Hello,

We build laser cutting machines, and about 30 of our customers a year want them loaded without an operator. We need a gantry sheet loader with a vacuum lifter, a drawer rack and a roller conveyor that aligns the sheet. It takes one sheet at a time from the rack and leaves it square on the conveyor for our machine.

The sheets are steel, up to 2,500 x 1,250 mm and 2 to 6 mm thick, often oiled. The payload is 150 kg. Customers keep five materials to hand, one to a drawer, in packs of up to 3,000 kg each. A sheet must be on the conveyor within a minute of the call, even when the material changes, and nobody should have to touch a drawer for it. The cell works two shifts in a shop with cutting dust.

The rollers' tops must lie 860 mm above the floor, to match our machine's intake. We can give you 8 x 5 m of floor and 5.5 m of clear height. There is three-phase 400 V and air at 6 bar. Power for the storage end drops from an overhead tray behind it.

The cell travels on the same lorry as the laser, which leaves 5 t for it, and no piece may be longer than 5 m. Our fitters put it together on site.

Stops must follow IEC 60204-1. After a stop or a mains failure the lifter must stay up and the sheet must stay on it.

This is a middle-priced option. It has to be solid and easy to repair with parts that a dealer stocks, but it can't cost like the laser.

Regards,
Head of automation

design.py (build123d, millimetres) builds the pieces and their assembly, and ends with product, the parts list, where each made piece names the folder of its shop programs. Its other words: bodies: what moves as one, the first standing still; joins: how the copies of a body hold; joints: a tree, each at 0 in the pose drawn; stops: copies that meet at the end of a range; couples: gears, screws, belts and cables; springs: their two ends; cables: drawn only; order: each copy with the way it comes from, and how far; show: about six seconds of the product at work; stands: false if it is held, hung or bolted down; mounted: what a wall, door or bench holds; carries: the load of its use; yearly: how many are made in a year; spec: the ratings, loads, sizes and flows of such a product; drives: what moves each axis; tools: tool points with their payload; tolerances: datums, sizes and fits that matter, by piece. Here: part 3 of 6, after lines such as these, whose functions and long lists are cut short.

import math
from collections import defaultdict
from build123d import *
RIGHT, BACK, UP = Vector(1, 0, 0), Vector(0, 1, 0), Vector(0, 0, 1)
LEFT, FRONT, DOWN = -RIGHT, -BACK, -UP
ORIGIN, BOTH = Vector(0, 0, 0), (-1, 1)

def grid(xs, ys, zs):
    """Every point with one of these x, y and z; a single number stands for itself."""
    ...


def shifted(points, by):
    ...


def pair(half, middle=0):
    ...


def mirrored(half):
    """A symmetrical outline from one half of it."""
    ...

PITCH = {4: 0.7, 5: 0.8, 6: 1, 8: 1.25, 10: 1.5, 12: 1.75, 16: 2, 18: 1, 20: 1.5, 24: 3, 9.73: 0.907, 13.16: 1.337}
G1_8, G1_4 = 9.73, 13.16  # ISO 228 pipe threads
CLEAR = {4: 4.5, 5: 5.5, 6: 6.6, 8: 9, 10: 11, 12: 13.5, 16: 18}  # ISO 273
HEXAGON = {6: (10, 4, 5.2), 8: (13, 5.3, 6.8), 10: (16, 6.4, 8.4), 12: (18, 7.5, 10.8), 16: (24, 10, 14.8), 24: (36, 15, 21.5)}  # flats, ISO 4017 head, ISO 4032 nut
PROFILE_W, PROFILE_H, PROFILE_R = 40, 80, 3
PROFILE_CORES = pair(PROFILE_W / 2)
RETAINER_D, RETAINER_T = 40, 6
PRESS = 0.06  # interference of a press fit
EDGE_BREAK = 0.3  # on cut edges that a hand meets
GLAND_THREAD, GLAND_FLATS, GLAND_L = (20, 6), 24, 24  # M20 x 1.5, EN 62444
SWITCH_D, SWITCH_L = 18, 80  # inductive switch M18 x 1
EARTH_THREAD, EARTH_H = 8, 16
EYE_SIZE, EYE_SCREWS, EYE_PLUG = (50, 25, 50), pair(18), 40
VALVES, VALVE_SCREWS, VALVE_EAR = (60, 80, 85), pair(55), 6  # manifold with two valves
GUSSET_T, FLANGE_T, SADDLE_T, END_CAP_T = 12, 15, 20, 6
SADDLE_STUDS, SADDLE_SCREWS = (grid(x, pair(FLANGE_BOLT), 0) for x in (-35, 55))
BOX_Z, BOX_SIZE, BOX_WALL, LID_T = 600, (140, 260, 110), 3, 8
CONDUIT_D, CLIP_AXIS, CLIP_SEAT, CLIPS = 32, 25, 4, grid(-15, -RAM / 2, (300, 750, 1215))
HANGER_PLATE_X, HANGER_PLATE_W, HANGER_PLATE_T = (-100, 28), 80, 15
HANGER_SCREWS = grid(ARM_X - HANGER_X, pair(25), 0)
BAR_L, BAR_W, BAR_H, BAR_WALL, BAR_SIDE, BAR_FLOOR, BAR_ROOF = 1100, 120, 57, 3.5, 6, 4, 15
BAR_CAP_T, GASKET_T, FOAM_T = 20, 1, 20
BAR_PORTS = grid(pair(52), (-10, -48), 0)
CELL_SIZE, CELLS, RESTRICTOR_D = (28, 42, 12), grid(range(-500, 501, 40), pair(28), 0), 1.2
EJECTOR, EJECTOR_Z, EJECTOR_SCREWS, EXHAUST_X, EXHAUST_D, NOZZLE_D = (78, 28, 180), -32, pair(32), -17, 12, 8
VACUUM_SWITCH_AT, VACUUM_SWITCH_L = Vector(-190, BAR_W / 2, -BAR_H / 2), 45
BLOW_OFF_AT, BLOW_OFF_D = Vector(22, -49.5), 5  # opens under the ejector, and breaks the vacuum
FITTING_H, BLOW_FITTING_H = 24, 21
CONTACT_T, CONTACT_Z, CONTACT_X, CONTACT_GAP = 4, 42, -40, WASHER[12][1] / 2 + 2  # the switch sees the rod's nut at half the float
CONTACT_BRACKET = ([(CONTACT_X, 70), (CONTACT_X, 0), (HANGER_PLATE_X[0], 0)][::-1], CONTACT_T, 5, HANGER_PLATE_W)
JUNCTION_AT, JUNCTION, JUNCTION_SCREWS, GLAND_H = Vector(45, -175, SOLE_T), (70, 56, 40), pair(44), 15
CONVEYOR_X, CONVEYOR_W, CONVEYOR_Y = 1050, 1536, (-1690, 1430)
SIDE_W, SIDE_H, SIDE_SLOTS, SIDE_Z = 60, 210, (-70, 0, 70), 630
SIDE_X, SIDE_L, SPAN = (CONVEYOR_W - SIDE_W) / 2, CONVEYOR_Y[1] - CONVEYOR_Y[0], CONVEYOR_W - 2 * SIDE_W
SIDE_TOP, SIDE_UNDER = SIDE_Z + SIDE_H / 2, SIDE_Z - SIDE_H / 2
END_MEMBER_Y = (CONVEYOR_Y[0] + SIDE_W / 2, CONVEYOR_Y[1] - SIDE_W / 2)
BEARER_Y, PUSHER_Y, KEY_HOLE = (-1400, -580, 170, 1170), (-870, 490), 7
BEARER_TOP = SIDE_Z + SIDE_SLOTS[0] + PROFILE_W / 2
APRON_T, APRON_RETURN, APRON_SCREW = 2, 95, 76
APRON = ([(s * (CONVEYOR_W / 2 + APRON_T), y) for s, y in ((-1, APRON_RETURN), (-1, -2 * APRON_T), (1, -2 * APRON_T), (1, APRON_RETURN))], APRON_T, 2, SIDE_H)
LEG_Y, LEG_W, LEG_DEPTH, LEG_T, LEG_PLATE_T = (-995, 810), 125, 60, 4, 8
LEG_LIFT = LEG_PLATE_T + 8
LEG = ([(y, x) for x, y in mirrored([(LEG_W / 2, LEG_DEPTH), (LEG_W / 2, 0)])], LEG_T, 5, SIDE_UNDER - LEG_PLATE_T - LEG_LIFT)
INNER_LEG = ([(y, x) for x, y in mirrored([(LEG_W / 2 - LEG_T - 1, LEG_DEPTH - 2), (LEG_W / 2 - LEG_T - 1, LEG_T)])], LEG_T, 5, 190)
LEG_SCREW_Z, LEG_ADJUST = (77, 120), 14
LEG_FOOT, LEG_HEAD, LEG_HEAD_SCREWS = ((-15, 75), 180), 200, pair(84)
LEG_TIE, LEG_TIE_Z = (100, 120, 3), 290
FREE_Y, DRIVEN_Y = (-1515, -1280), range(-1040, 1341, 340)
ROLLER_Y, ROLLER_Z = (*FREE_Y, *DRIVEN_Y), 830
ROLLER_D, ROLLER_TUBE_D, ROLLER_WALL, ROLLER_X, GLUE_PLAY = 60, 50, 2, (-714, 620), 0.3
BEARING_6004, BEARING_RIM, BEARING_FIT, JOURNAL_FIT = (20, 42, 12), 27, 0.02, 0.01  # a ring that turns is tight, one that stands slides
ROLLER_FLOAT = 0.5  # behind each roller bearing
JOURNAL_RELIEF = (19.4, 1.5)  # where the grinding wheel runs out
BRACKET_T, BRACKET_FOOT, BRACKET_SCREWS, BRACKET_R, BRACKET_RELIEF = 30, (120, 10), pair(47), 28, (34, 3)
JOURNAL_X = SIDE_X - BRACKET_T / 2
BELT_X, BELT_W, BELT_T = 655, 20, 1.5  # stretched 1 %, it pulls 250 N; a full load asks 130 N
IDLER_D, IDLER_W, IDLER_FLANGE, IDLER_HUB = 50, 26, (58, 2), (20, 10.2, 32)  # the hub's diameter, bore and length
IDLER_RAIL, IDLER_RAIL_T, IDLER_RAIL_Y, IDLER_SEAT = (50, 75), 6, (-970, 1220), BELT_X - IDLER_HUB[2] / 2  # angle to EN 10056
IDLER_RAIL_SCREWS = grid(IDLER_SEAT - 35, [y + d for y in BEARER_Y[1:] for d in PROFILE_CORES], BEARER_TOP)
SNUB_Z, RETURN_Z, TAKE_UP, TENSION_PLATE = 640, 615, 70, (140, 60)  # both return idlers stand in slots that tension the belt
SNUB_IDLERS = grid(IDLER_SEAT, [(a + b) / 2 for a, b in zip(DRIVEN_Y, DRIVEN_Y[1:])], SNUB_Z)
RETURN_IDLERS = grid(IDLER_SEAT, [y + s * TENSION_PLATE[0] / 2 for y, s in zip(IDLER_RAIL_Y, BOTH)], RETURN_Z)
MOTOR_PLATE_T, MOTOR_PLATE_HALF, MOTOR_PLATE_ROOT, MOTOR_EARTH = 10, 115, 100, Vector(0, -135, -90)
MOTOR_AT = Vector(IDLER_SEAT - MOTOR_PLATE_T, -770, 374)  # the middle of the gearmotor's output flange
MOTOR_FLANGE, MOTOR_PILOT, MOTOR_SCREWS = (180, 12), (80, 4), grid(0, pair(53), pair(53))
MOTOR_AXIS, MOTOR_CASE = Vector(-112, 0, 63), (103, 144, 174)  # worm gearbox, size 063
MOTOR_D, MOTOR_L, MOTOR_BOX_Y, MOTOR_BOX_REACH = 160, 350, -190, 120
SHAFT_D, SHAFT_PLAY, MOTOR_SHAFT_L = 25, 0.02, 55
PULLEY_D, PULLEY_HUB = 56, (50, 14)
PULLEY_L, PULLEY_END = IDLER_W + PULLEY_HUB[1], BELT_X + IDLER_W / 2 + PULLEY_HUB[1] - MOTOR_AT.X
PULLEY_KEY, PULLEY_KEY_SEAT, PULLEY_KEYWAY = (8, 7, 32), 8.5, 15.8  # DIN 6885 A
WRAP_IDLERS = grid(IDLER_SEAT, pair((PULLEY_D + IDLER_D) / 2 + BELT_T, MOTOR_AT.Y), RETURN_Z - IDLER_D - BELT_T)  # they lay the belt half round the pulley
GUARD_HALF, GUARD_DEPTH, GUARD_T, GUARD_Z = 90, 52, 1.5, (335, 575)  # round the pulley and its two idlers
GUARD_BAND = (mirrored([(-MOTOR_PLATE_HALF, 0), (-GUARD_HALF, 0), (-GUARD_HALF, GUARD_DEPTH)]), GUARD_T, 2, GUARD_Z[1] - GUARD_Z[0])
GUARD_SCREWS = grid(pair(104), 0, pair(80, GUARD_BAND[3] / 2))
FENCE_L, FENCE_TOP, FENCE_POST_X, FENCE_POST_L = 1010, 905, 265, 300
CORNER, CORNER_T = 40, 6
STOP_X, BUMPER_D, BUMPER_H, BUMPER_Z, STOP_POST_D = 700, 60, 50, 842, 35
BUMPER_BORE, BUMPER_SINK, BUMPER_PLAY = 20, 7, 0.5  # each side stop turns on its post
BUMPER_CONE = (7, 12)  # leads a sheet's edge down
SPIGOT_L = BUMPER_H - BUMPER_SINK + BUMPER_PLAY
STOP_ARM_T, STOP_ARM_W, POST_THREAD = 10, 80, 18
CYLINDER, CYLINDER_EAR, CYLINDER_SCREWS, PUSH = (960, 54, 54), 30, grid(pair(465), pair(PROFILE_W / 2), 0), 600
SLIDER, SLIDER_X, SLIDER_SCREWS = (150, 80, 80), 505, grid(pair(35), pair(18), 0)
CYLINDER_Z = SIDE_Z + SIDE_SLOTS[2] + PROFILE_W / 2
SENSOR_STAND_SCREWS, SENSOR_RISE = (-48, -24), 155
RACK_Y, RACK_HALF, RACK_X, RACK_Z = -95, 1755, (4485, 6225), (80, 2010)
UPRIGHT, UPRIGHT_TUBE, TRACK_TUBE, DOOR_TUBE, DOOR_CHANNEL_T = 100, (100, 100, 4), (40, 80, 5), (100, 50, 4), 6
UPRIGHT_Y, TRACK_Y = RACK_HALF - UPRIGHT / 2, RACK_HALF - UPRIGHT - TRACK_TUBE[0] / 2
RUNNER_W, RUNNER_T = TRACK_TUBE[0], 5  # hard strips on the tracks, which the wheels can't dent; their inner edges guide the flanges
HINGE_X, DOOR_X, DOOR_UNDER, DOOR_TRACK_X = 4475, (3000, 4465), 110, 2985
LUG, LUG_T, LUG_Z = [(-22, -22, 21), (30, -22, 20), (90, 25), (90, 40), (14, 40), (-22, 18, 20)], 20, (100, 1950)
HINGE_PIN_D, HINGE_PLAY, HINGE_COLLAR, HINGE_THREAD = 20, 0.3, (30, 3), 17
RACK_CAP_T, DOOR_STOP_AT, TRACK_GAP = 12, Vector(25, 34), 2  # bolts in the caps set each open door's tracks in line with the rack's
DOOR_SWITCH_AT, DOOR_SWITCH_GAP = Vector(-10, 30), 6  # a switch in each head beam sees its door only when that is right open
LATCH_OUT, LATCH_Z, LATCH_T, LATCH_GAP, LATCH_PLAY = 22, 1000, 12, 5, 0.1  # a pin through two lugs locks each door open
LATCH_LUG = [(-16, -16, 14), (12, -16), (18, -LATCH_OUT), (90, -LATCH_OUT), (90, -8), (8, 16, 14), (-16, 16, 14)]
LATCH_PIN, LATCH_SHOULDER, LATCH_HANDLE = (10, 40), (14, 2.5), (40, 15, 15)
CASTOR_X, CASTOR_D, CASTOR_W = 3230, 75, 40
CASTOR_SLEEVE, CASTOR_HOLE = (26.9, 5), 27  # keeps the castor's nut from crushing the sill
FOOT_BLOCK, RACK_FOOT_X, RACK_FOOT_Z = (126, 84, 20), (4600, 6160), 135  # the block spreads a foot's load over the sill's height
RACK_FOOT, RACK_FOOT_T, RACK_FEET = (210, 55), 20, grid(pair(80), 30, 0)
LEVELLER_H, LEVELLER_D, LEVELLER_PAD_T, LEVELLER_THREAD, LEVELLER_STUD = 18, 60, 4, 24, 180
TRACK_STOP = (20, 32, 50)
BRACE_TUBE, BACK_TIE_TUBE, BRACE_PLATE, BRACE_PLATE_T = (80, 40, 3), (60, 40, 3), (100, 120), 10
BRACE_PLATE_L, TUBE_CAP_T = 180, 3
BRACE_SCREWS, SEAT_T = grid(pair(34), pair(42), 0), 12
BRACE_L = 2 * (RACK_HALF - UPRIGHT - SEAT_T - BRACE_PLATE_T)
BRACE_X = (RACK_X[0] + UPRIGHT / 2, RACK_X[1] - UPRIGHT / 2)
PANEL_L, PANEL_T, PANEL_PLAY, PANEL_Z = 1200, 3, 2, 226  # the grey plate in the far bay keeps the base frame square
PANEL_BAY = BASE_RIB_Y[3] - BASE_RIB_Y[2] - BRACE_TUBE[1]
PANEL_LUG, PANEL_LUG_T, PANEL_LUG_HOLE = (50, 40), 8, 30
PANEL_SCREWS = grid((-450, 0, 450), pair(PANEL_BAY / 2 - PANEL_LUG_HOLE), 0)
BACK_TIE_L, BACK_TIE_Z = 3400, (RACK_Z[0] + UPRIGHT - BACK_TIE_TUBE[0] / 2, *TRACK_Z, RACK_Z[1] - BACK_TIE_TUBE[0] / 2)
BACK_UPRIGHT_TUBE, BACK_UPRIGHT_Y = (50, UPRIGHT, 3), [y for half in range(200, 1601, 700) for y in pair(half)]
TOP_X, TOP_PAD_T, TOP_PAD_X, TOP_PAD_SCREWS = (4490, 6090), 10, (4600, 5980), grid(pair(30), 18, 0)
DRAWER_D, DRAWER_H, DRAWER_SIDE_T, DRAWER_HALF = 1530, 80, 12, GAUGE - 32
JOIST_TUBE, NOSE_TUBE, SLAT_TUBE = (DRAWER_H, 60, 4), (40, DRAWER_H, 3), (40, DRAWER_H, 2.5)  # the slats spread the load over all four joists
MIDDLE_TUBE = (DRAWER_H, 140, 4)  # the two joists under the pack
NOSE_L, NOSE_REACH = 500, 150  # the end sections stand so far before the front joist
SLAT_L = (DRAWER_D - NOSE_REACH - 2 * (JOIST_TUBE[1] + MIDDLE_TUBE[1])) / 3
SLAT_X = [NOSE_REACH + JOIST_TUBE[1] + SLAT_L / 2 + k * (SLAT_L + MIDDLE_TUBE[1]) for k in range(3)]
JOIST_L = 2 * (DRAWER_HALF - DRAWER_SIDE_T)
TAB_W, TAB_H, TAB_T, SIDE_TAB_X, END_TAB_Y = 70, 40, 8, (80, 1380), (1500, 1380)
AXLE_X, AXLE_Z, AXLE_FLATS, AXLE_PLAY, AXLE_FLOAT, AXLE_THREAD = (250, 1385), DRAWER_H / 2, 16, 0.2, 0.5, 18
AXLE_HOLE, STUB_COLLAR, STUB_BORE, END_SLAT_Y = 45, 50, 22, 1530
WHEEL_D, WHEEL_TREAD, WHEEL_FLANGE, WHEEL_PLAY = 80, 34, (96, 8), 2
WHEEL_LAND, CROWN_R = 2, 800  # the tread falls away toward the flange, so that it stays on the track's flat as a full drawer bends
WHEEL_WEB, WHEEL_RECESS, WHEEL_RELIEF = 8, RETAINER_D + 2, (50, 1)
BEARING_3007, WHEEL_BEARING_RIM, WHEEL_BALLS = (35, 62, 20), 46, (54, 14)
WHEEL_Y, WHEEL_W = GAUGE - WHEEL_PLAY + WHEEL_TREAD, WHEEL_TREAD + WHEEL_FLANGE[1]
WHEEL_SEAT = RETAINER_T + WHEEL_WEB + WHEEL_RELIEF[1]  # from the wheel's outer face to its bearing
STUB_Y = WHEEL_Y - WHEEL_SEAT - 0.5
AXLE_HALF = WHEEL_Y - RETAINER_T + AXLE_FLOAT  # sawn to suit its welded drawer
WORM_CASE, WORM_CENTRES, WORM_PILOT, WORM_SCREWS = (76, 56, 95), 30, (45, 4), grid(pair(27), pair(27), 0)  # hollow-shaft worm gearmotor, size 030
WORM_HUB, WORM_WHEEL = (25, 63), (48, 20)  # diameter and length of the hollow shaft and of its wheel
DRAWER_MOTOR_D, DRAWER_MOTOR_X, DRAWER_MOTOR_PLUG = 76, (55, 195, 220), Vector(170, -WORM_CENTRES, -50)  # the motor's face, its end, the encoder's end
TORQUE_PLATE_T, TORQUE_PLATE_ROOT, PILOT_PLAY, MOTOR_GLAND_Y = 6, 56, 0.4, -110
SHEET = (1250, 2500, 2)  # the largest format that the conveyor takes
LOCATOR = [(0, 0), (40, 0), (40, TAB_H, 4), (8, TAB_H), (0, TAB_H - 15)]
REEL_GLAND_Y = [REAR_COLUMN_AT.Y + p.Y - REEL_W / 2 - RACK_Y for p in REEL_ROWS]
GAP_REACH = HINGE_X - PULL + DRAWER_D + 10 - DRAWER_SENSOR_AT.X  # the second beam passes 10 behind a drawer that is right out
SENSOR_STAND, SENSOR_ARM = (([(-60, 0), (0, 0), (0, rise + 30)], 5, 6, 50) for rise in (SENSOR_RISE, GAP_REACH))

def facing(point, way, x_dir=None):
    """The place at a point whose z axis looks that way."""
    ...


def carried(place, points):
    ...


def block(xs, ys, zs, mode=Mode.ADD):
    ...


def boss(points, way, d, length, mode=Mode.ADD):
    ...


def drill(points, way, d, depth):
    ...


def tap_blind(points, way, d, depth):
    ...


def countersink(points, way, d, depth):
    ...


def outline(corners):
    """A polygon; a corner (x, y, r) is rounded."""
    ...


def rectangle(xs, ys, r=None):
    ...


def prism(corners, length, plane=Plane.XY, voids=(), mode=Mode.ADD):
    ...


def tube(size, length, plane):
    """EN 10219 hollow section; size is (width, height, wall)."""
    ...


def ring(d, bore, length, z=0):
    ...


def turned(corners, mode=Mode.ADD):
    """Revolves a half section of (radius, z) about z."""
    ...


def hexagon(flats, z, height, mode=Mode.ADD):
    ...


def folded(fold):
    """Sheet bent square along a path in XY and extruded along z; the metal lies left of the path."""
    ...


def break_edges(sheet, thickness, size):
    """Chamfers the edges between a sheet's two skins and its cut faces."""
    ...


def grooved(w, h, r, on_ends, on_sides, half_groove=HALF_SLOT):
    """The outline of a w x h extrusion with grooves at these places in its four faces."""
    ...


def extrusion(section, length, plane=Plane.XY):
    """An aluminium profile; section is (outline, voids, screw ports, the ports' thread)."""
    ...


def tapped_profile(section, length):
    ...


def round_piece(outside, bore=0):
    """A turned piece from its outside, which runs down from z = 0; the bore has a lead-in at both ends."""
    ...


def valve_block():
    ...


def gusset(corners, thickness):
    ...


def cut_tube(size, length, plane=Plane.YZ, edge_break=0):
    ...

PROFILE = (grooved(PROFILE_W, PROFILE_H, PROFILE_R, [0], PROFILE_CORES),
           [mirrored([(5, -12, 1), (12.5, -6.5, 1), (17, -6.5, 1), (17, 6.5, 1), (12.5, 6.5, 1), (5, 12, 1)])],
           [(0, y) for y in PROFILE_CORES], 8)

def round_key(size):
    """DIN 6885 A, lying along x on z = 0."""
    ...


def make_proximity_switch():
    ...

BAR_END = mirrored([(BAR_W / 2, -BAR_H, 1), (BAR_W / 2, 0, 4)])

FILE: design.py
def make_cap_gasket():
    with BuildPart() as gasket:  # the cap's screws squeeze it by a fifth; drawn at its free thickness
        prism(BAR_END, GASKET_T)
        drill(BAR_PORTS + grid(EJECTOR_SCREWS, EJECTOR_Z, 0), UP, CLEAR[5], GASKET_T)
        drill([(EXHAUST_X, EJECTOR_Z, 0)], UP, EXHAUST_D, GASKET_T)
        drill([(0, EJECTOR_Z, 0)], UP, NOZZLE_D, GASKET_T)
        drill([BLOW_OFF_AT], UP, BLOW_OFF_D, GASKET_T)
    return gasket.part


def make_foam_pad():
    with BuildPart() as pad:
        with BuildSketch():
            RectangleRounded(BAR_L, BAR_W, 3)
            with Locations(*CELLS):
                RectangleRounded(*CELL_SIZE, mode=Mode.SUBTRACT)
        extrude(amount=FOAM_T)
    return pad.part


def make_ejector():
    width, height, length = EJECTOR
    with BuildPart() as ejector:
        prism(rectangle(pair(width / 2), pair(height / 2), 3), length, Plane.XY.offset(-length))
        drill([ORIGIN], DOWN, NOZZLE_D, length - 10)
        drill([(EXHAUST_X, 0, 0)], DOWN, EXHAUST_D, length - 10)
        drill([(0, 0, 20 - length)], LEFT, 3, -EXHAUST_X)  # nozzle
        drill(grid(EXHAUST_X, 0, (-60, -95, -130)), FRONT, NOZZLE_D, height)  # the stages' suction ports
        drill(grid(EJECTOR_SCREWS, 0, 0), DOWN, 5, 18)
    return ejector.part


def push_in_fitting(thread, length, hose, flats, hexagon_h, height):
    with BuildPart() as fitting:
        hexagon(flats, 0, hexagon_h)
        boss([ORIGIN], UP, flats - 0.2, height)
        ring(thread, 0.75 * hose, length + 3, -length)
        drill([UP * 3], UP, hose, height)
    return fitting.part


def make_hose_fitting():
    return push_in_fitting(G1_4, 7, 10, 17, 5.5, FITTING_H)


def make_blow_fitting():
    return push_in_fitting(G1_8, 6, 8, 14, 5, BLOW_FITTING_H)


def make_vacuum_switch():
    with BuildPart() as switch:
        hexagon(17, 0, 8)
        turned([(0, -6), (G1_8 / 2, -6), (G1_8 / 2, 0), (8, 0), (8, 32), (5, 34), (5, VACUUM_SWITCH_L), (0, VACUUM_SWITCH_L)])
    return switch.part


def make_contact_bracket():
    with BuildPart() as bracket:
        folded(CONTACT_BRACKET)
        drill([(p.X, 0, HANGER_PLATE_W / 2 + p.Y) for p in HANGER_SCREWS], BACK, CLEAR[8], CONTACT_T)
        drill([(CONTACT_X, CONTACT_Z, HANGER_PLATE_W / 2)], LEFT, SWITCH_D, CONTACT_T)
    return bracket.part


def make_junction_box():
    width, depth, height = JUNCTION
    with BuildPart() as box:
        prism(rectangle(pair(width / 2), pair(depth / 2), 5), height)
        prism(rectangle(pair(width / 2 + 18), pair(10), 5), BOX_WALL)
        hexagon(CONDUIT_D + 10, height, GLAND_H)  # conduit gland
        drill(grid(JUNCTION_SCREWS, 0, 0), UP, CLEAR[6], BOX_WALL)
    return box.part


def make_vacuum_valves():
    return valve_block()


# ---- Conveyor
SIDE_SECTION = (grooved(SIDE_W, SIDE_H, PROFILE_R, [0], SIDE_SLOTS),
                [mirrored([(15, y - 27, 2), (22, y - 21, 2), (26.5, y - 21, 2), (26.5, y + 21, 2), (22, y + 21, 2), (15, y + 27, 2)]) for y in pair(35)]
                + [mirrored([(15, s * 78, 2), (22, s * 84, 2), (26.5, s * 84, 2), (26.5, s * 101.5, 2), (13.5, s * 101.5, 2), (13.5, s * 96, 2), (6.5, s * 89, 2)]) for s in BOTH],
                [(0, y) for y in SIDE_SLOTS], 8)
MEMBER_SCREWS = (grid(0, END_MEMBER_Y, SIDE_SLOTS) + grid(0, [y + c for y in BEARER_Y for c in PROFILE_CORES], SIDE_SLOTS[0])
                 + grid(0, [y + c for y in PUSHER_Y for c in PROFILE_CORES], SIDE_SLOTS[2]))


def make_conveyor_side():
    with BuildPart() as side:
        extrusion(SIDE_SECTION, SIDE_L)
        drill([(-SIDE_W / 2, p.Z, p.Y - CONVEYOR_Y[0]) for p in MEMBER_SCREWS], RIGHT, KEY_HOLE, SIDE_W)
    return side.part


def make_end_member():
    return tapped_profile(SIDE_SECTION, SPAN)


def make_bearer():
    return tapped_profile(PROFILE, SPAN)


def make_apron(edge_break=EDGE_BREAK):
    with BuildPart() as apron:
        folded(APRON)
        drill(grid(-CONVEYOR_W, APRON_SCREW, [SIDE_H / 2 + z for z in SIDE_SLOTS]), RIGHT, CLEAR[8], 2 * CONVEYOR_W)
        break_edges(apron, APRON_T, edge_break)
    return apron.part


def make_leg(edge_break=EDGE_BREAK):
    with BuildPart() as leg:
        folded(LEG)
        with BuildSketch(Plane.YZ):
            with Locations(*grid(0, [z - LEG_LIFT for z in LEG_SCREW_Z], 0)):
                SlotCenterToCenter(LEG_ADJUST, CLEAR[10], rotation=90)
        extrude(amount=LEG_T, mode=Mode.SUBTRACT)
        break_edges(leg, LEG_T, edge_break)
    return leg.part


def make_inner_leg():
    with BuildPart() as leg:
        folded(INNER_LEG)
        drill(grid(LEG_T, 0, [z - LEG_PLATE_T for z in LEG_SCREW_Z]), RIGHT, CLEAR[10], LEG_T)
    return leg.part

def make_leg_foot_plate():
    xs, length = LEG_FOOT
    with BuildPart() as plate:
        prism(rectangle(xs, pair(length / 2), 5), LEG_PLATE_T)
        drill([(LEG_DEPTH - 15, 0, 0)], UP, CLEAR[12], LEG_PLATE_T)  # for an M12 anchor
    return plate.part


def make_leg_head():
    with BuildPart() as plate:
        prism(rectangle((0, LEG_DEPTH), pair(LEG_HEAD / 2), 5), LEG_PLATE_T)
        drill(grid(SIDE_W / 2, LEG_HEAD_SCREWS, 0), UP, CLEAR[8], LEG_PLATE_T)
    return plate.part


def make_leg_tie():
    return cut_tube(LEG_TIE, CONVEYOR_W - 2 * LEG_T)


MOTOR_SEAT, GUARD_SEAT = facing(MOTOR_AT, RIGHT, BACK), facing((IDLER_SEAT, MOTOR_AT.Y, GUARD_Z[0]), UP, FRONT)
IDLER_RAIL_SEAT = facing((IDLER_SEAT, IDLER_RAIL_Y[0], BEARER_TOP), BACK, LEFT)


def make_motor_plate(edge_break=EDGE_BREAK):
    half, top, tie = MOTOR_PLATE_HALF, BEARER_TOP - 1 - MOTOR_AT.Z, LEG_Y[0] + LEG_TIE[0] / 2 - MOTOR_AT.Y
    (low, high), here = pair(MOTOR_PLATE_ROOT / 2, LEG_TIE_Z - MOTOR_AT.Z), MOTOR_SEAT.inverse()
    with BuildPart() as plate:
        prism([(tie, low), (half, low, 60), (half, top, 8), (-half, top, 8), (-half, high + 60, 40), (tie, high)], MOTOR_PLATE_T)
        drill([ORIGIN], UP, MOTOR_PILOT[0], MOTOR_PLATE_T)
        drill(carried(here, shifted(MOTOR_SCREWS, MOTOR_AT)), UP, CLEAR[10], MOTOR_PLATE_T)
        drill(carried(here, WRAP_IDLERS), DOWN, CLEAR[10], MOTOR_PLATE_T)
        drill(carried(here * GUARD_SEAT, GUARD_SCREWS), DOWN, 6, MOTOR_PLATE_T)
        drill(carried(here, [MOTOR_AT + MOTOR_EARTH]), UP, 6, MOTOR_PLATE_T)
        break_edges(plate, MOTOR_PLATE_T, edge_break)
    return plate.part


def make_gearmotor():
    """Its output flange lies on x = 0, and its motor reaches toward -y."""
    width, length, height = MOTOR_CASE
    with BuildPart() as motor:
        boss([ORIGIN], RIGHT, MOTOR_PILOT[0] - PILOT_PLAY, MOTOR_PILOT[1])
        chamfer(motor.edges().sort_by(Axis.X)[-1], 1)
        boss([ORIGIN], LEFT, *MOTOR_FLANGE)
        boss([ORIGIN], LEFT, 100, -MOTOR_AXIS.X)
        prism(rectangle(pair(length / 2), (-length / 2, height - length / 2), 20), width, Plane.YZ.offset(MOTOR_AXIS.X - width / 2))
        boss([MOTOR_AXIS], FRONT, 70, 95)
        boss([MOTOR_AXIS + FRONT * 95], FRONT, MOTOR_D - 30, MOTOR_L - 100)
        with BuildSketch(Plane(MOTOR_AXIS + FRONT * 120, RIGHT, FRONT)):
            with PolarLocations(MOTOR_D / 2 - 12, 18):
                Rectangle(18, 3)  # fins
        extrude(amount=140)
        with Locations(facing(MOTOR_AXIS + FRONT * MOTOR_L, BACK)):
            Cone(MOTOR_D / 2 - 10, MOTOR_D / 2, 10, align=(Align.CENTER, Align.CENTER, Align.MIN))
        boss([MOTOR_AXIS + FRONT * (MOTOR_L - 10)], BACK, MOTOR_D, 80)  # fan cowl
        block((MOTOR_AXIS.X - MOTOR_BOX_REACH, MOTOR_AXIS.X), pair(45, MOTOR_BOX_Y), pair(42, MOTOR_AXIS.Z))  # terminal box
        drill([RIGHT * MOTOR_PILOT[1]], LEFT, SHAFT_D + 0.1, MOTOR_PILOT[1] - MOTOR_AXIS.X)
        drill(MOTOR_SCREWS, LEFT, 10, MOTOR_FLANGE[1])
    return motor.part


PULLEY_KEY_AT = facing((PULLEY_END - PULLEY_L / 2, 0, -PULLEY_KEY_SEAT), DOWN, RIGHT)


def make_gearmotor_shaft():
    with BuildPart() as shaft:
        boss([RIGHT * MOTOR_SHAFT_L], LEFT, SHAFT_D - SHAFT_PLAY, MOTOR_SHAFT_L - MOTOR_AXIS.X - 0.1)
        chamfer(shaft.edges().sort_by(Axis.X)[-1], 1)
        add(PULLEY_KEY_AT * make_pulley_key(), mode=Mode.SUBTRACT)
    return shaft.part


def make_pulley_key():
    return round_key(PULLEY_KEY)


PULLEY_OUTSIDE = [(PULLEY_HUB[0] / 2 - 0.5, 0), (PULLEY_HUB[0] / 2, -0.5), (PULLEY_HUB[0] / 2, -PULLEY_HUB[1]), (PULLEY_D / 2 - 0.5, -PULLEY_HUB[1]),
                  (PULLEY_D / 2, -PULLEY_HUB[1] - 0.5), (PULLEY_D / 2, 0.5 - PULLEY_L), (PULLEY_D / 2 - 0.5, -PULLEY_L)]


def make_motor_pulley():
    with BuildPart() as pulley:
        round_piece(PULLEY_OUTSIDE, SHAFT_D)
        block((0, PULLEY_KEYWAY), pair(PULLEY_KEY[0] / 2), (-PULLEY_L, 0), Mode.SUBTRACT)
        drill([DOWN * PULLEY_HUB[1] / 2], LEFT, 8, PULLEY_HUB[0] / 2)
    return pulley.part


def make_idler_rail():
    (width, height), wall, here = IDLER_RAIL, IDLER_RAIL_T, IDLER_RAIL_SEAT.inverse()
    with BuildPart() as rail:
        prism([(0, 0), (width, 0), (width, wall), (wall, wall), (wall, height), (0, height)], IDLER_RAIL_Y[1] - IDLER_RAIL_Y[0])
        drill(carried(here, IDLER_RAIL_SCREWS), BACK, CLEAR[8], wall)
        drill(carried(here, SNUB_IDLERS), RIGHT, CLEAR[10], wall)
    return rail.part


def make_tension_plate():
    length, height = TENSION_PLATE
    with BuildPart() as plate:
        prism([(-length / 2, -height / 2), (length / 2, -height / 2, 12), (length / 2, height / 2, 12), (-length / 2, height / 2)], IDLER_RAIL_T)
        with BuildSketch():
            SlotCenterToCenter(TAKE_UP, CLEAR[10])
        extrude(amount=IDLER_RAIL_T, mode=Mode.SUBTRACT)
    return plate.part


def make_belt_idler():
    with BuildPart() as wheel:
        boss([DOWN * IDLER_W / 2], UP, IDLER_D, IDLER_W)
        for way in (UP, DOWN):
            boss([way * IDLER_W / 2], -way, *IDLER_FLANGE)
        drill([DOWN * IDLER_W / 2], UP, IDLER_HUB[0] + 0.1, IDLER_W)
    return wheel.part


def make_belt_idler_hub():
    with BuildPart() as hub:
        ring(*IDLER_HUB, -IDLER_HUB[2] / 2)
    return hub.part


def belt_face(depth):
    """What the belt encloses, so far out from its inner side; a wheel that runs on its back has a negative radius."""
    idler, back = IDLER_D / 2, -IDLER_D / 2 - BELT_T
    top = [(p, ROLLER_TUBE_D / 2) for p in grid(0, DRIVEN_Y, ROLLER_Z)] + [(p, back) for p in SNUB_IDLERS]
    below = [(RETURN_IDLERS[1], idler), (WRAP_IDLERS[1], back), (MOTOR_AT, PULLEY_D / 2), (WRAP_IDLERS[0], back), (RETURN_IDLERS[0], idler)]
    wheels = [(Vector(p.Y, p.Z), r + depth) for p, r in sorted(top, key=lambda wheel: wheel[0].Y) + below]
    with BuildSketch() as face:
        with BuildLine():
            runs = []
            for (a, ra), (b, rb) in zip(wheels, wheels[1:] + wheels[:1]):
                out = (b - a).normalized().rotate(Axis.Z, math.degrees(math.acos((ra - rb) / (b - a).length)))
                runs.append(Line(a + out * ra, b + out * rb))
            for before, after in zip(runs, runs[1:] + runs[:1]):
                TangentArc(before @ 1, after @ 0, tangent=before % 1)
        make_face()
    return face.sketch


def make_drive_belt():
    with BuildPart() as belt:
        extrude(belt_face(BELT_T), BELT_W / 2, both=True)
        extrude(belt_face(0), BELT_W / 2, both=True, mode=Mode.SUBTRACT)
    return belt.part


def make_guard_band(edge_break=EDGE_BREAK):
    with BuildPart() as band:
        folded(GUARD_BAND)
        drill(GUARD_SCREWS, BACK, CLEAR[6], GUARD_T)
        break_edges(band, GUARD_T, edge_break)
    return band.part


def make_guard_floor():
    half = GUARD_HALF + GUARD_T
    return gusset(mirrored([(half, 0), (half, GUARD_DEPTH + GUARD_T, GUARD_BAND[2] + GUARD_T)]), GUARD_T)


def stub_outside(body, stock=0):
    """A roller's end: journal with its grinding stock, shoulder, a body of this length, and the spigot for the tube."""
    bore, _, width = BEARING_6004
    journal, spigot, neck = (bore + JOURNAL_FIT) / 2, ROLLER_TUBE_D / 2 - ROLLER_WALL - 0.15, width + 3
    return [(journal - 0.5, 0), (journal + stock, -0.5 - stock), (journal + stock, -width), (12.5, -width), (12.5, -neck), (ROLLER_TUBE_D / 2, -neck),
            (ROLLER_TUBE_D / 2, -width - body), (spigot, -width - body), (spigot, -width - body - 14), (spigot - 1, -width - body - 15)]


def stub_body(outside):
    (d, width), (bore, _, shoulder) = JOURNAL_RELIEF, BEARING_6004
    round_piece(outside)
    turned(rectangle((d / 2, bore / 2 + 1), (-shoulder, width - shoulder)), Mode.SUBTRACT)


IDLE_BODY, DRIVEN_BODY = JOURNAL_X + ROLLER_X[0], JOURNAL_X - ROLLER_X[1]
IDLE_STUB, DRIVEN_STUB = stub_outside(IDLE_BODY), stub_outside(DRIVEN_BODY)


def make_idle_stub():
    with BuildPart() as stub:
        stub_body(IDLE_STUB)
    return stub.part


def make_long_stub():
    with BuildPart() as stub:
        stub_body(DRIVEN_STUB)
    return stub.part


def make_roller_tube():
    with BuildPart() as roller:
        ring(ROLLER_TUBE_D, ROLLER_TUBE_D - 2 * ROLLER_WALL, ROLLER_X[1] - ROLLER_X[0])
    return roller.part


def make_roller_sleeve():
    with BuildPart() as sleeve:
        ring(ROLLER_D, ROLLER_TUBE_D + GLUE_PLAY, ROLLER_X[1] - ROLLER_X[0])
    return sleeve.part


def make_roller_bearing_inner():
    with BuildPart() as inner:
        ring(BEARING_RIM, BEARING_6004[0], BEARING_6004[2])
    return inner.part


def make_roller_bearing_outer():
    with BuildPart() as outer:
        ring(BEARING_6004[1], BEARING_RIM + 0.1, BEARING_6004[2])
    return outer.part


BRACKET_DROP = ROLLER_Z - SIDE_TOP
BRACKET_SEAT = (BEARING_6004[1] + BEARING_FIT, BEARING_6004[2] + ROLLER_FLOAT)
BRACKET = mirrored([(BRACKET_FOOT[0] / 2, -BRACKET_DROP), (BRACKET_FOOT[0] / 2, BRACKET_FOOT[1] - BRACKET_DROP), (31, BRACKET_FOOT[1] - BRACKET_DROP, 10),
                    (20, -30, 20), (BRACKET_R, -10, 20), (BRACKET_R, BRACKET_R, BRACKET_R - 1)])


def make_roller_bracket():
    outside, width = BRACKET_SEAT
    with BuildPart() as bracket:
        prism(BRACKET, BRACKET_T, Plane.XY.offset(-BRACKET_T))
        turned([(0, 0), (outside / 2 + 0.5, 0), (outside / 2, -0.5), (outside / 2, -width), (0, -width)], Mode.SUBTRACT)
        drill([DOWN * width], DOWN, *BRACKET_RELIEF)
        drill(grid(BRACKET_SCREWS, -BRACKET_DROP, -BRACKET_T / 2), BACK, CLEAR[8], BRACKET_FOOT[1])
    return bracket.part


def make_fence():
    with BuildPart() as fence:
        extrusion(PROFILE, FENCE_L, Plane.XY.offset(-FENCE_L / 2))
    return fence.part


def make_fence_post():
    with BuildPart() as post:
        extrusion(PROFILE, FENCE_POST_L, Plane.XY.offset(-FENCE_POST_L))
        drill(grid(-PROFILE_W / 2, 0, [SIDE_Z + z - FENCE_TOP for z in SIDE_SLOTS[1:]]), RIGHT, CLEAR[8], PROFILE_W)
    return post.part


def make_corner_bracket():
    with BuildPart() as bracket:
        add(gusset([(0, 0), (CORNER, 0), (CORNER, CORNER_T), (CORNER_T, CORNER), (0, CORNER)], CORNER - 4))
        block((CORNER_T, CORNER), (CORNER_T, CORNER), pair(CORNER / 2 - 5), Mode.SUBTRACT)
        drill([RIGHT * CORNER / 2], BACK, CLEAR[8], CORNER_T)
        drill([BACK * CORNER / 2], RIGHT, CLEAR[8], CORNER_T)
    return bracket.part


STOP_ARM_SCREWS, PUSH_ARM_SCREWS = grid(STOP_X - SIDE_X, pair(25), 0), shifted(SLIDER_SCREWS, LEFT * (STOP_X - SLIDER_X))
STOP_POST_L = BUMPER_Z - SIDE_TOP - STOP_ARM_T
PUSH_POST_L = BUMPER_Z - CYLINDER_Z - SLIDER[2] - STOP_ARM_T


def bumper_arm(screws):
    with BuildPart() as arm:
        prism(rectangle((screws[0].X - 18, 22), pair(STOP_ARM_W / 2), 6), STOP_ARM_T)
        drill(screws, UP, CLEAR[8], STOP_ARM_T)
        countersink([ORIGIN], UP, 8, STOP_ARM_T)
    return arm.part


def make_stop_arm():
    return bumper_arm(STOP_ARM_SCREWS)


def make_pusher_arm():
    return bumper_arm(PUSH_ARM_SCREWS)


def post_outside(length):
    r = (BUMPER_BORE - BUMPER_PLAY) / 2
    return [(r - 1, 0), (r, -1), (r, -SPIGOT_L), (STOP_POST_D / 2, -SPIGOT_L), (STOP_POST_D / 2, -SPIGOT_L - length)]


def bumper_post(length):
    with BuildPart() as post:
        round_piece(post_outside(length))
        tap_blind([ORIGIN], DOWN, 8, POST_THREAD)
        tap_blind([DOWN * (SPIGOT_L + length)], UP, 8, POST_THREAD)
    return post.part


def make_stop_post():
    return bumper_post(STOP_POST_L)


def make_pusher_post():
    return bumper_post(PUSH_POST_L)


BUMPER_OUTSIDE = [(BUMPER_D / 2 - BUMPER_CONE[0], 0), (BUMPER_D / 2, -BUMPER_CONE[1]), (BUMPER_D / 2, -BUMPER_H)]


def make_side_stop():
    with BuildPart() as stop:
        round_piece(BUMPER_OUTSIDE)
        drill([ORIGIN], DOWN, BUMPER_BORE, BUMPER_H)
        drill([ORIGIN], DOWN, RETAINER_D + 2, BUMPER_SINK)
    return stop.part


def make_pusher_cylinder():
    length, width, height = CYLINDER
    with BuildPart() as barrel:
        block(pair(length / 2 - CYLINDER_EAR), pair(width / 2), (0, height))
        for x in pair(length / 2 - 18):
            block(pair(18, x), pair(SLIDER[1] / 2), (0, VALVE_EAR))
        drill(CYLINDER_SCREWS, UP, CLEAR[8], VALVE_EAR)
    return barrel.part


def make_pusher_slider():
    length, width, height = SLIDER
    with BuildPart() as slider:
        block(pair(length / 2), pair(width / 2), (12, height))
        block(pair(length / 2), pair(CYLINDER[1] / 2 + 0.05), (0, CYLINDER[2] + 0.05), Mode.SUBTRACT)
        drill(shifted(SLIDER_SCREWS, UP * height), DOWN, 8, 12)
    return slider.part


def sensor_bracket(fold, rise):
    _, thickness, _, width = fold
    with BuildPart() as bracket:
        folded(fold)
        drill(grid(SENSOR_STAND_SCREWS, 0, width / 2), BACK, CLEAR[8], thickness)
        drill(shifted(grid(0, EYE_SCREWS, 0) + grid(0, 0, EYE_SCREWS), (0, rise, width / 2)), LEFT, 5, thickness)
    return bracket.part


def make_sensor_stand():
    return sensor_bracket(SENSOR_STAND, SENSOR_RISE)


def make_sensor_arm():
    return sensor_bracket(SENSOR_ARM, GAP_REACH)


def make_pusher_valves():
    return valve_block()


def make_conveyor_plug_box():
    width, length, height = VALVES
    with BuildPart() as box:
        prism(rectangle(pair(width / 2), pair(length / 2), 6), height)
        prism(rectangle(pair(PROFILE_W / 2), pair(length / 2 + 28), 3), VALVE_EAR)
        prism(rectangle(pair(18), pair(30), 4), 20, Plane.XY.offset(height), [rectangle(pair(15), pair(27), 2)])  # keyed 16-pole socket
        drill(grid(0, VALVE_SCREWS, 0), UP, CLEAR[8], VALVE_EAR)
    return box.part


# ---- Storage rack
UPRIGHT_L, UPRIGHT_MID = RACK_Z[1] - RACK_Z[0] - 2 * UPRIGHT, sum(RACK_Z) / 2
DOOR_UPRIGHT_L = RACK_Z[1] - DOOR_UNDER - 2 * DOOR_TUBE[1]


def make_rack_upright():
    return cut_tube(UPRIGHT_TUBE, UPRIGHT_L, Plane.XY)


def make_rack_beam():
    return cut_tube(UPRIGHT_TUBE, RACK_X[1] - RACK_X[0] - 2 * RACK_CAP_T)


def make_rack_beam_cap():
    with BuildPart() as cap:
        add(gusset(rectangle(pair(UPRIGHT / 2), pair(UPRIGHT / 2), 2 * UPRIGHT_TUBE[2]), RACK_CAP_T))
        with Locations(DOOR_STOP_AT):
            Hole(12 / 2)
    return cap.part


def make_head_beam_cap():
    with BuildPart() as cap:  # the front one holds the door's switch, and the rear one passes its lead
        add(make_rack_beam_cap())
        with Locations(DOOR_SWITCH_AT):
            Hole(SWITCH_D / 2)
    return cap.part


def make_door_switch():
    return make_proximity_switch()


def make_brace_seat():
    with BuildPart() as seat:
        prism(rectangle(pair(BRACE_PLATE[0] / 2), pair(BRACE_PLATE[1] / 2), 5), SEAT_T)
        drill(BRACE_SCREWS, UP, 10, SEAT_T)
    return seat.part


def make_top_seat():
    with BuildPart() as seat:
        prism(rectangle(pair(UPRIGHT / 2), pair(UPRIGHT / 2 - 14), 5), SEAT_T)
        drill(TOP_PAD_SCREWS, UP, 10, SEAT_T)
    return seat.part


def make_rack_track(edge_break=EDGE_BREAK):
    return cut_tube(TRACK_TUBE, RACK_X[1] - HINGE_X, edge_break=edge_break)


def running_strip(length):
    with BuildPart() as bar:
        block(pair(length / 2), pair(RUNNER_W / 2), (0, RUNNER_T))
    return bar.part


def make_rack_runner():
    return running_strip(RACK_X[1] - HINGE_X)


def make_track_stop():
    thickness, width, height = TRACK_STOP
    return gusset(mirrored([(width / 2, 0), (width / 2, height, 4)]), thickness)


def make_foot_block():
    length, height, thickness = FOOT_BLOCK
    with BuildPart() as plate:
        prism(rectangle(pair(length / 2), pair(height / 2), 5), thickness)
    return plate.part


def make_rack_foot():
    length, width = RACK_FOOT
    with BuildPart() as plate:
        prism(rectangle(pair(length / 2), (0, width), 8), RACK_FOOT_T)
        drill(RACK_FEET, UP, LEVELLER_THREAD, RACK_FOOT_T)
    return plate.part


def make_levelling_foot():
    top, r = LEVELLER_H + LEVELLER_STUD, LEVELLER_THREAD / 2
    with BuildPart() as foot:
        turned([(0, 0), (LEVELLER_D / 2, 0), (LEVELLER_D / 2, LEVELLER_PAD_T), (r, LEVELLER_H - 8), (r, top - 1), (r - 1, top), (0, top)])
        hexagon(HEXAGON[LEVELLER_THREAD][0], LEVELLER_H - 10, 10)
    return foot.part


def make_hinge_lug():
    with BuildPart() as lug:
        add(gusset(LUG, LUG_T))
        Hole(HINGE_PIN_D / 2)
    return lug.part


HINGE_PIN_L = 2 * LUG_T + HINGE_COLLAR[1] + 4
HINGE_PIN = [(d / 2, z - HINGE_PIN_L) for d, z in (
    (HINGE_PIN_D - 3, HINGE_PIN_L), (HINGE_PIN_D - HINGE_PLAY, HINGE_PIN_L - 2), (HINGE_PIN_D - HINGE_PLAY, LUG_T + HINGE_COLLAR[1]),
    (HINGE_COLLAR[0], LUG_T + HINGE_COLLAR[1]), (HINGE_COLLAR[0], LUG_T), (HINGE_PIN_D + PRESS, LUG_T), (HINGE_PIN_D + PRESS, 1), (HINGE_PIN_D - 1, 0))]


def make_hinge_pin():
    with BuildPart() as pin:
        round_piece(HINGE_PIN)
        tap_blind([ORIGIN], DOWN, 8, HINGE_THREAD)
    return pin.part


def make_latch_lug():
    with BuildPart() as lug:
        add(gusset(LATCH_LUG, LATCH_T))
        Hole((LATCH_PIN[0] + LATCH_PLAY) / 2)
    return lug.part


def make_latch_pin():
    length, width, height = LATCH_HANDLE
    with BuildPart() as pin:
        boss([ORIGIN], DOWN, *LATCH_PIN)
        chamfer(pin.edges().sort_by(Axis.Z)[0], 1.5)
        boss([ORIGIN], UP, *LATCH_SHOULDER)
        with BuildSketch(Plane.XY.offset(LATCH_SHOULDER[1])):
            SlotOverall(length, width)
        extrude(amount=height)
    return pin.part


def make_door_stile(edge_break=EDGE_BREAK):
    with BuildPart() as stile:
        prism(mirrored([(UPRIGHT / 2, 0), (UPRIGHT / 2, UPRIGHT), (UPRIGHT / 2 - DOOR_CHANNEL_T, UPRIGHT), (UPRIGHT / 2 - DOOR_CHANNEL_T, DOOR_CHANNEL_T)]), RACK_Z[1] - DOOR_UNDER)
        break_edges(stile, DOOR_CHANNEL_T, edge_break)
    return stile.part


def make_door_upright():
    return cut_tube(UPRIGHT_TUBE, DOOR_UPRIGHT_L, Plane.XY)


DOOR_BAR_L, DOOR_BAR_X = DOOR_X[1] - DOOR_X[0] - UPRIGHT, (sum(DOOR_X) + UPRIGHT) / 2


def make_door_head():
    return cut_tube(DOOR_TUBE, DOOR_BAR_L)


def make_door_sill():
    with BuildPart() as sill:
        add(make_door_head())
        with Locations((CASTOR_X - DOOR_BAR_X, 0)):
            Hole(CASTOR_HOLE / 2)
    return sill.part


def make_castor_sleeve():
    d, wall = CASTOR_SLEEVE
    with BuildPart() as sleeve:
        ring(d, d - 2 * wall, DOOR_TUBE[1])
    return sleeve.part


def make_door_track(edge_break=EDGE_BREAK):
    return cut_tube(TRACK_TUBE, HINGE_X - TRACK_GAP - DOOR_TRACK_X, edge_break=edge_break)


def make_door_runner():
    return running_strip(HINGE_X - TRACK_GAP - DOOR_TRACK_X)


def make_castor_fork():
    """About its wheel's axle, which lies along x."""
    rise = DOOR_UNDER - CASTOR_D / 2
    with BuildPart() as fork:
        prism(mirrored([(16, -16, 10), (32, rise)]), CASTOR_W + 13, Plane.YZ.offset(-CASTOR_W / 2 - 6.5))
        block(pair(CASTOR_W / 2 + 0.5), pair(CASTOR_D), (-CASTOR_D, CASTOR_D / 2 + 15), Mode.SUBTRACT)
        boss([LEFT * (CASTOR_W / 2 + 10)], RIGHT, 15, CASTOR_W + 20)
        block(pair(12), (0, 55), (rise - 18, rise - 12))  # brake pedal
        boss([UP * rise], UP, 16, DOOR_TUBE[1] + 25)
    return fork.part


def make_castor_wheel():
    with BuildPart() as wheel:
        turned([(7.55, -CASTOR_W / 2), (CASTOR_D / 2, -CASTOR_W / 2, 4), (CASTOR_D / 2, CASTOR_W / 2, 4), (7.55, CASTOR_W / 2)])
    return wheel.part


def make_brace_plate():
    with BuildPart() as plate:
        prism(rectangle((-BRACE_PLATE[0] / 2, BRACE_PLATE_L - BRACE_PLATE[0] / 2), pair(BRACE_PLATE[1] / 2), 5), BRACE_PLATE_T)
        drill(BRACE_SCREWS, UP, CLEAR[10] + 1, BRACE_PLATE_T)
    return plate.part


def make_tie_plate():
    with BuildPart() as plate:
        add(gusset(rectangle(pair(UPRIGHT / 2), pair(UPRIGHT / 2), 2 * UPRIGHT_TUBE[2]), BRACE_PLATE_T))
        with Locations(DOOR_STOP_AT):
            Hole(CLEAR[12] / 2 + 0.5)
        with Locations(DOOR_SWITCH_AT):
            Hole(GLAND_THREAD[0] / 2)
    return plate.part


def make_long_brace():
    return cut_tube(BRACE_TUBE, BRACE_L, Plane.ZX)


def make_short_brace():
    return cut_tube(BRACE_TUBE, BRACE_X[1] - BRACE_X[0] - BRACE_TUBE[1], Plane.ZX)


def make_top_rib():
    return cut_tube(BRACE_TUBE, TOP_X[1] - TOP_X[0] - 2 * BRACE_TUBE[1], Plane.ZX)


def make_tube_cap():
    height, width, wall = BRACE_TUBE
    with BuildPart() as cap:
        prism(rectangle(pair(height / 2), pair(width / 2), 2 * wall), TUBE_CAP_T)
    return cap.part


def make_panel_lug():
    length, width = PANEL_LUG
    with BuildPart() as lug:
        prism([(0, -width / 2), (length, -width / 2, 8), (length, width / 2, 8), (0, width / 2)], PANEL_LUG_T)
        drill([RIGHT * PANEL_LUG_HOLE], UP, 8, PANEL_LUG_T)
    return lug.part


def make_base_panel(edge_break=EDGE_BREAK):
    with BuildPart() as panel:
        prism(rectangle(pair(PANEL_L / 2), pair(PANEL_BAY / 2 - PANEL_PLAY), 12), PANEL_T)
        drill(PANEL_SCREWS, UP, CLEAR[8] + 1, PANEL_T)
        break_edges(panel, PANEL_T, edge_break)
    return panel.part


def make_back_tie(edge_break=EDGE_BREAK):
    return cut_tube(BACK_TIE_TUBE, BACK_TIE_L, Plane.ZX, edge_break=edge_break)


def make_back_upright(edge_break=EDGE_BREAK):
    return cut_tube(BACK_UPRIGHT_TUBE, BACK_TIE_Z[-1] - BACK_TIE_Z[0] + BACK_TIE_TUBE[0], Plane.XY, edge_break=edge_break)


def make_top_pad():
    with BuildPart() as pad:
        prism(rectangle(pair(UPRIGHT / 2), (BRACE_L / 2 - UPRIGHT_Y, UPRIGHT / 2 - 14), 5), TOP_PAD_T)
        drill(TOP_PAD_SCREWS, UP, CLEAR[10] + 1, TOP_PAD_T)
    return pad.part


def make_tube_plug():
    height, width, wall = BRACE_TUBE
    with BuildPart() as plug:
        prism(rectangle(pair(height / 2), pair(width / 2), 2 * wall), 5)
        prism(rectangle(pair(height / 2 - wall), pair(width / 2 - wall), wall), 14, Plane.XY.offset(-14), [rectangle(pair(height / 2 - 2 * wall), pair(width / 2 - 2 * wall), 1)])
    return plug.part


# ---- Drawer
def make_drawer_joist():
    return cut_tube(JOIST_TUBE, JOIST_L, Plane.ZX)


def make_middle_joist():
    return cut_tube(MIDDLE_TUBE, JOIST_L, Plane.ZX)


def make_drawer_back():
    _, width, wall = JOIST_TUBE
    with BuildPart() as back:  # the motor's cable runs inside it
        add(make_drawer_joist())
        drill(grid(width / 2, REEL_GLAND_Y, 0), LEFT, GLAND_THREAD[0], wall)
        drill([(-width / 2, MOTOR_GLAND_Y, 0)], RIGHT, GLAND_THREAD[0], wall)
    return back.part


def mitred_tube(length):
    """Along x from its square end; the long side is the one toward -y."""
    half = NOSE_TUBE[0] / 2
    with BuildPart() as piece:
        tube(NOSE_TUBE, length + half, Plane.YZ)
        split(bisect_by=Plane((length - half, 0, 0), z_dir=(1, 1, 0)), keep=Keep.BOTTOM)
    return piece.part


def make_drawer_nose():
    return mitred_tube(NOSE_L)


def make_nose_return():
    with BuildPart() as piece:
        add(mitred_tube(NOSE_REACH))
        drill([(NOSE_REACH / 3, NOSE_TUBE[0] / 2, 0)], FRONT, CLEAR[4], NOSE_TUBE[2])  # vent
    return piece.part


def make_drawer_slat():
    with BuildPart() as slat:
        add(cut_tube(SLAT_TUBE, SLAT_L))
        drill(grid([x - bay for x, bay in zip(AXLE_X, SLAT_X[::2])], -SLAT_TUBE[0] / 2, 0), BACK, AXLE_HOLE, SLAT_TUBE[0])
    return slat.part


def make_drawer_side(edge_break=EDGE_BREAK):
    tabs = [p for x in SIDE_TAB_X[::-1] for p in ((x + TAB_W, DRAWER_H), (x + TAB_W, DRAWER_H + TAB_H, 4), (x, DRAWER_H + TAB_H, 4), (x, DRAWER_H))]
    with BuildPart() as side:
        add(gusset([(0, 0), (DRAWER_D, 0), (DRAWER_D, DRAWER_H), *tabs, (0, DRAWER_H)], DRAWER_SIDE_T))
        with Locations(*grid(AXLE_X, AXLE_Z, 0)):
            Hole(AXLE_HOLE / 2)
        break_edges(side, DRAWER_SIDE_T, edge_break)
    return side.part


def make_sheet_tab():
    return gusset(rectangle(pair(TAB_W / 2), pair(TAB_H), 8), TAB_T)


def make_pack_locator():
    return gusset(LOCATOR, TAB_T)


def make_axle():
    with BuildPart() as axle:
        hexagon(AXLE_FLATS, -AXLE_HALF, 2 * AXLE_HALF)
        for way in (UP, DOWN):
            tap_blind([way * AXLE_HALF], -way, 8, AXLE_THREAD)
    return axle.part


def stub_axle_outside():
    """Journal, shoulder, the collar that lies on the drawer's side, and the shank through side and end slat."""
    journal, shoulder, collar, shank = (BEARING_3007[0] - JOURNAL_FIT) / 2, WHEEL_BEARING_RIM / 2 - 1, STUB_COLLAR / 2, AXLE_HOLE / 2 - 0.15
    seat, side, end = (y - STUB_Y for y in (WHEEL_Y - WHEEL_SEAT - BEARING_3007[2], DRAWER_HALF, END_SLAT_Y - SLAT_TUBE[0] / 2 - 5))
    return [(journal - 0.5, 0), (journal, -0.5), (journal, seat), (shoulder, seat), (shoulder, seat - 3), (collar, seat - 3),
            (collar, side), (shank, side), (shank, end + 1), (shank - 1, end)]


STUB_AXLE = stub_axle_outside()


def make_rear_stub_axle():
    with BuildPart() as stub:
        round_piece(STUB_AXLE)
        Hole(STUB_BORE / 2)
    return stub.part


def make_front_stub_axle():
    with BuildPart() as stub:
        round_piece(STUB_AXLE)
        tap_blind([ORIGIN], DOWN, 8, AXLE_THREAD)
    return stub.part

WHEEL_OUTSIDE = [(WHEEL_D / 2 - 1, 0), (WHEEL_D / 2, -1), (WHEEL_D / 2, -WHEEL_TREAD), (WHEEL_FLANGE[0] / 2, -WHEEL_TREAD), (WHEEL_FLANGE[0] / 2, -WHEEL_W)]
WHEEL_BORE = BEARING_3007[1] - BEARING_FIT


def wheel_body():
    round_piece(WHEEL_OUTSIDE)
    with BuildSketch(Plane.XZ) as crown:
        add(outline(rectangle((WHEEL_BORE / 2, WHEEL_FLANGE[0] / 2), (-WHEEL_TREAD, -WHEEL_LAND))))
        with Locations((WHEEL_D / 2 - CROWN_R, -WHEEL_LAND)):
            Circle(CROWN_R, mode=Mode.SUBTRACT)
    revolve(crown.sketch, Axis.Z, mode=Mode.SUBTRACT)
    turned([(0, -WHEEL_SEAT), (WHEEL_BORE / 2, -WHEEL_SEAT), (WHEEL_BORE / 2, 0.5 - WHEEL_W), (WHEEL_BORE / 2 + 0.5, -WHEEL_W), (0, -WHEEL_W)], Mode.SUBTRACT)
    drill([DOWN * WHEEL_SEAT], UP, *WHEEL_RELIEF)


def make_drawer_wheel():
    with BuildPart() as wheel:
        wheel_body()
        Hole(WHEEL_RECESS / 2)
    return wheel.part


def make_driven_wheel():
    with BuildPart() as wheel:
        wheel_body()
        drill([ORIGIN], DOWN, WHEEL_RECESS, RETAINER_T)
        hexagon(AXLE_FLATS + AXLE_PLAY, -WHEEL_W, WHEEL_W, Mode.SUBTRACT)
    return wheel.part


def make_wheel_bearing_inner():
    with BuildPart() as inner:
        ring(WHEEL_BEARING_RIM, BEARING_3007[0], BEARING_3007[2])
        ring(WHEEL_BALLS[0], BEARING_3007[0], WHEEL_BALLS[1], (BEARING_3007[2] - WHEEL_BALLS[1]) / 2)
    return inner.part


def make_wheel_bearing_outer():
    with BuildPart() as outer:
        ring(BEARING_3007[1], WHEEL_BEARING_RIM + 0.1, BEARING_3007[2])
        drill([UP * (BEARING_3007[2] - WHEEL_BALLS[1] - 0.1) / 2], UP, WHEEL_BALLS[0] + 0.1, WHEEL_BALLS[1] + 0.1)
    return outer.part


def make_drawer_gearmotor():
    """Its hollow shaft lies along z, and the motor along x, under the shaft."""
    (side, width, height), (face, end, encoder), worm = WORM_CASE, DRAWER_MOTOR_X, FRONT * WORM_CENTRES
    with BuildPart() as case:
        prism(rectangle(pair(side / 2), (side / 2 - height, side / 2), 8), width, Plane.XY.offset(-width / 2))
        boss([UP * width / 2], UP, WORM_PILOT[0] - PILOT_PLAY, WORM_PILOT[1])
        chamfer(case.edges().sort_by(Axis.Z)[-1], 1)
        boss([worm], RIGHT, width - 8, encoder)
        boss([worm + RIGHT * face], RIGHT, DRAWER_MOTOR_D, end - face)
        boss([DRAWER_MOTOR_PLUG], UP, 16, 20)  # keyed M16 plug
        Hole(WORM_HUB[0] / 2 + 0.05)
        Cylinder(WORM_WHEEL[0] / 2 + 1, WORM_WHEEL[1] + 0.2, mode=Mode.SUBTRACT)
        drill(shifted(WORM_SCREWS, UP * width / 2), DOWN, 6, 12)
    return case.part


def make_drawer_gearmotor_hub():
    d, length = WORM_HUB
    with BuildPart() as hub:
        Cylinder(d / 2, length)
        Cylinder(WORM_WHEEL[0] / 2, WORM_WHEEL[1])
        hexagon(AXLE_FLATS + AXLE_PLAY, -length / 2, length, Mode.SUBTRACT)
        chamfer([e for e in hub.edges().filter_by(GeomType.LINE) if abs(e.center().Z) > length / 2 - 0.1], 1)
    return hub.part


def make_torque_plate():
    half, root = WORM_CASE[0] / 2, AXLE_X[1] + JOIST_TUBE[1] - DRAWER_D
    with BuildPart() as plate:
        prism([(x, y, *r) for y, x, *r in mirrored([(TORQUE_PLATE_ROOT / 2, root), (half, -half, 20), (half, half, 8)])][::-1], TORQUE_PLATE_T)
        drill([ORIGIN], UP, WORM_PILOT[0], TORQUE_PLATE_T)
        drill(WORM_SCREWS, UP, CLEAR[6], TORQUE_PLATE_T)
    return plate.part


def make_sheet():
    width, length, thickness = SHEET
    with BuildPart() as sheet:
        block(pair(width / 2), pair(length / 2), (0, thickness))
    return sheet.part


# ---- Materials, finishes and bought units
S235, S355, DC01, C45 = "mild steel S235", "structural steel S355", "steel DC01", "steel C45"
AL6061, AL6063, FREE_STEEL, CR_MO = "aluminium 6061-T6", "aluminium 6063-T6", "free-cutting steel 11SMnPb30", "alloy steel 42CrMo4"
GREY, BLUE, ORANGE, BLACK = "#a8aa96 paint", "#171c6e paint", "#d8501c paint", "#1c1c1e paint"
SILVER, ANODISED, ZINC, YELLOW = "aluminium", "black anodised", "zinc steel", "#d8dc62 plastic"
STANDARDS = {"Cap screw": "ISO4762 M", "Button screw": "ISO7380 M", "Countersunk screw": "ISO10642 M", "Set screw": "ISO4026 M", "Bolt": "ISO4017 M",
             "Nut": "ISO4032 M", "Lock nut": "ISO7040 M", "Washer": "ISO7089 M", "Dowel": "ISO2338 ", "Stud": "ROD M"}
PIECES = {}


def made(material, finish, *names, **more):
    for name in names:
        PIECES[name] = {"folder": name.lower().replace(" ", "_"), "material": material, "finish": finish, **more}


def bought(name, sold_as, material, finish, grams, **more):
    PIECES[name] = {"bought": sold_as, "material": material, "finish": finish, "grams": grams, **more}


def standard(kind, *size):
    """Lists a standard fastener and gives its name."""
    sold_as = STANDARDS[kind] + "x".join(map(str, size))
    name = f"{kind} {sold_as.split()[1]}"
    PIECES[name] = {"bought": sold_as, "finish": "blackened steel" if kind in ("Cap screw", "Bolt", "Stud", "Nut") else ZINC}
    return name


def threads(points, way, d, depth, male=False):
    return [{"male": male, "d": d, "pitch": PITCH[d], "from": Vector(p), "to": Vector(p) + way * depth} for p in points]


made(FREE_STEEL, "blackened steel", "Retaining disc")
bought("Slot nut", "sliding T-slot nut with spring ball, 8 mm slot, M8, 22 long", "mild steel", ZINC, 12.6, threads=threads([(0, 0, 1.2)], DOWN, 8, 7.6))
bought("Profile cap", "end cap for slotted profile 40 x 80", "LDPE", "black plastic", 14)
bought("Proximity switch", "inductive proximity switch M18 x 1, 8 mm range on all metals, 24 V PNP, M12 plug", "brass", "nickel", 65, threads=threads([ORIGIN], UP, SWITCH_D, SWITCH_L - 10, True))
bought("Switch nut", "thin nut M18 x 1, 24 across flats", "brass", "nickel", 8, threads=threads([ORIGIN], UP, SWITCH_D, 4))
bought("Earth stud", "earth stud M6 with toothed washer and nut", "brass", "brass", 12, threads=threads([ORIGIN], DOWN, 6, EARTH_THREAD, True))
bought("Photo sensor", "laser distance sensor 50 x 50 x 25, 3 m, 24 V, PNP and 4-20 mA outputs, M12 plug", "ABS", "black plastic", 90)
bought("Sensor hub", "IO-Link sensor hub with extension port, 6 x M12 5-pole, 24 V 4 A, short-circuit-proof ports, IP67", "PA6", "black plastic", 220)

made(S235, GREY, "Foot plate", "Foot gusset", "Knee gusset", "Saddle gusset", "Column", "Post", "Column flange", "Post flange", "Beam flange",
     "Crossbeam", "Crossbeam cap", "Beam cap", "Beam cover", "Main beam", "Rail strip", "Rack strip", "Switch flag", "Long flag", "Eye pad", "Connector panel")
made(S235, GREY, "Saddle", threads=threads(SADDLE_STUDS + SADDLE_SCREWS, UP, 16, SADDLE_T))
made(DC01, GREY, "Chain tray")
made(S235, "blackened steel", "Buffer holder")
GUIDE_30 = "profile rail and carriage 30, standard, 3440 long, 38.7 kN"
TRAVEL_GEARS = "rack and pinion set CP10, 20 teeth, 3200 long, hardened and ground"
TRAVEL_CARRIER = "energy chain 27 x 104, R100, with strain-relief combs"
STOP_STATION = "emergency stop station, 40 mm head, twist release, 2 NC, 24 V"
bought("Travel rail", GUIDE_30, "bearing steel", "ground steel", 15400)
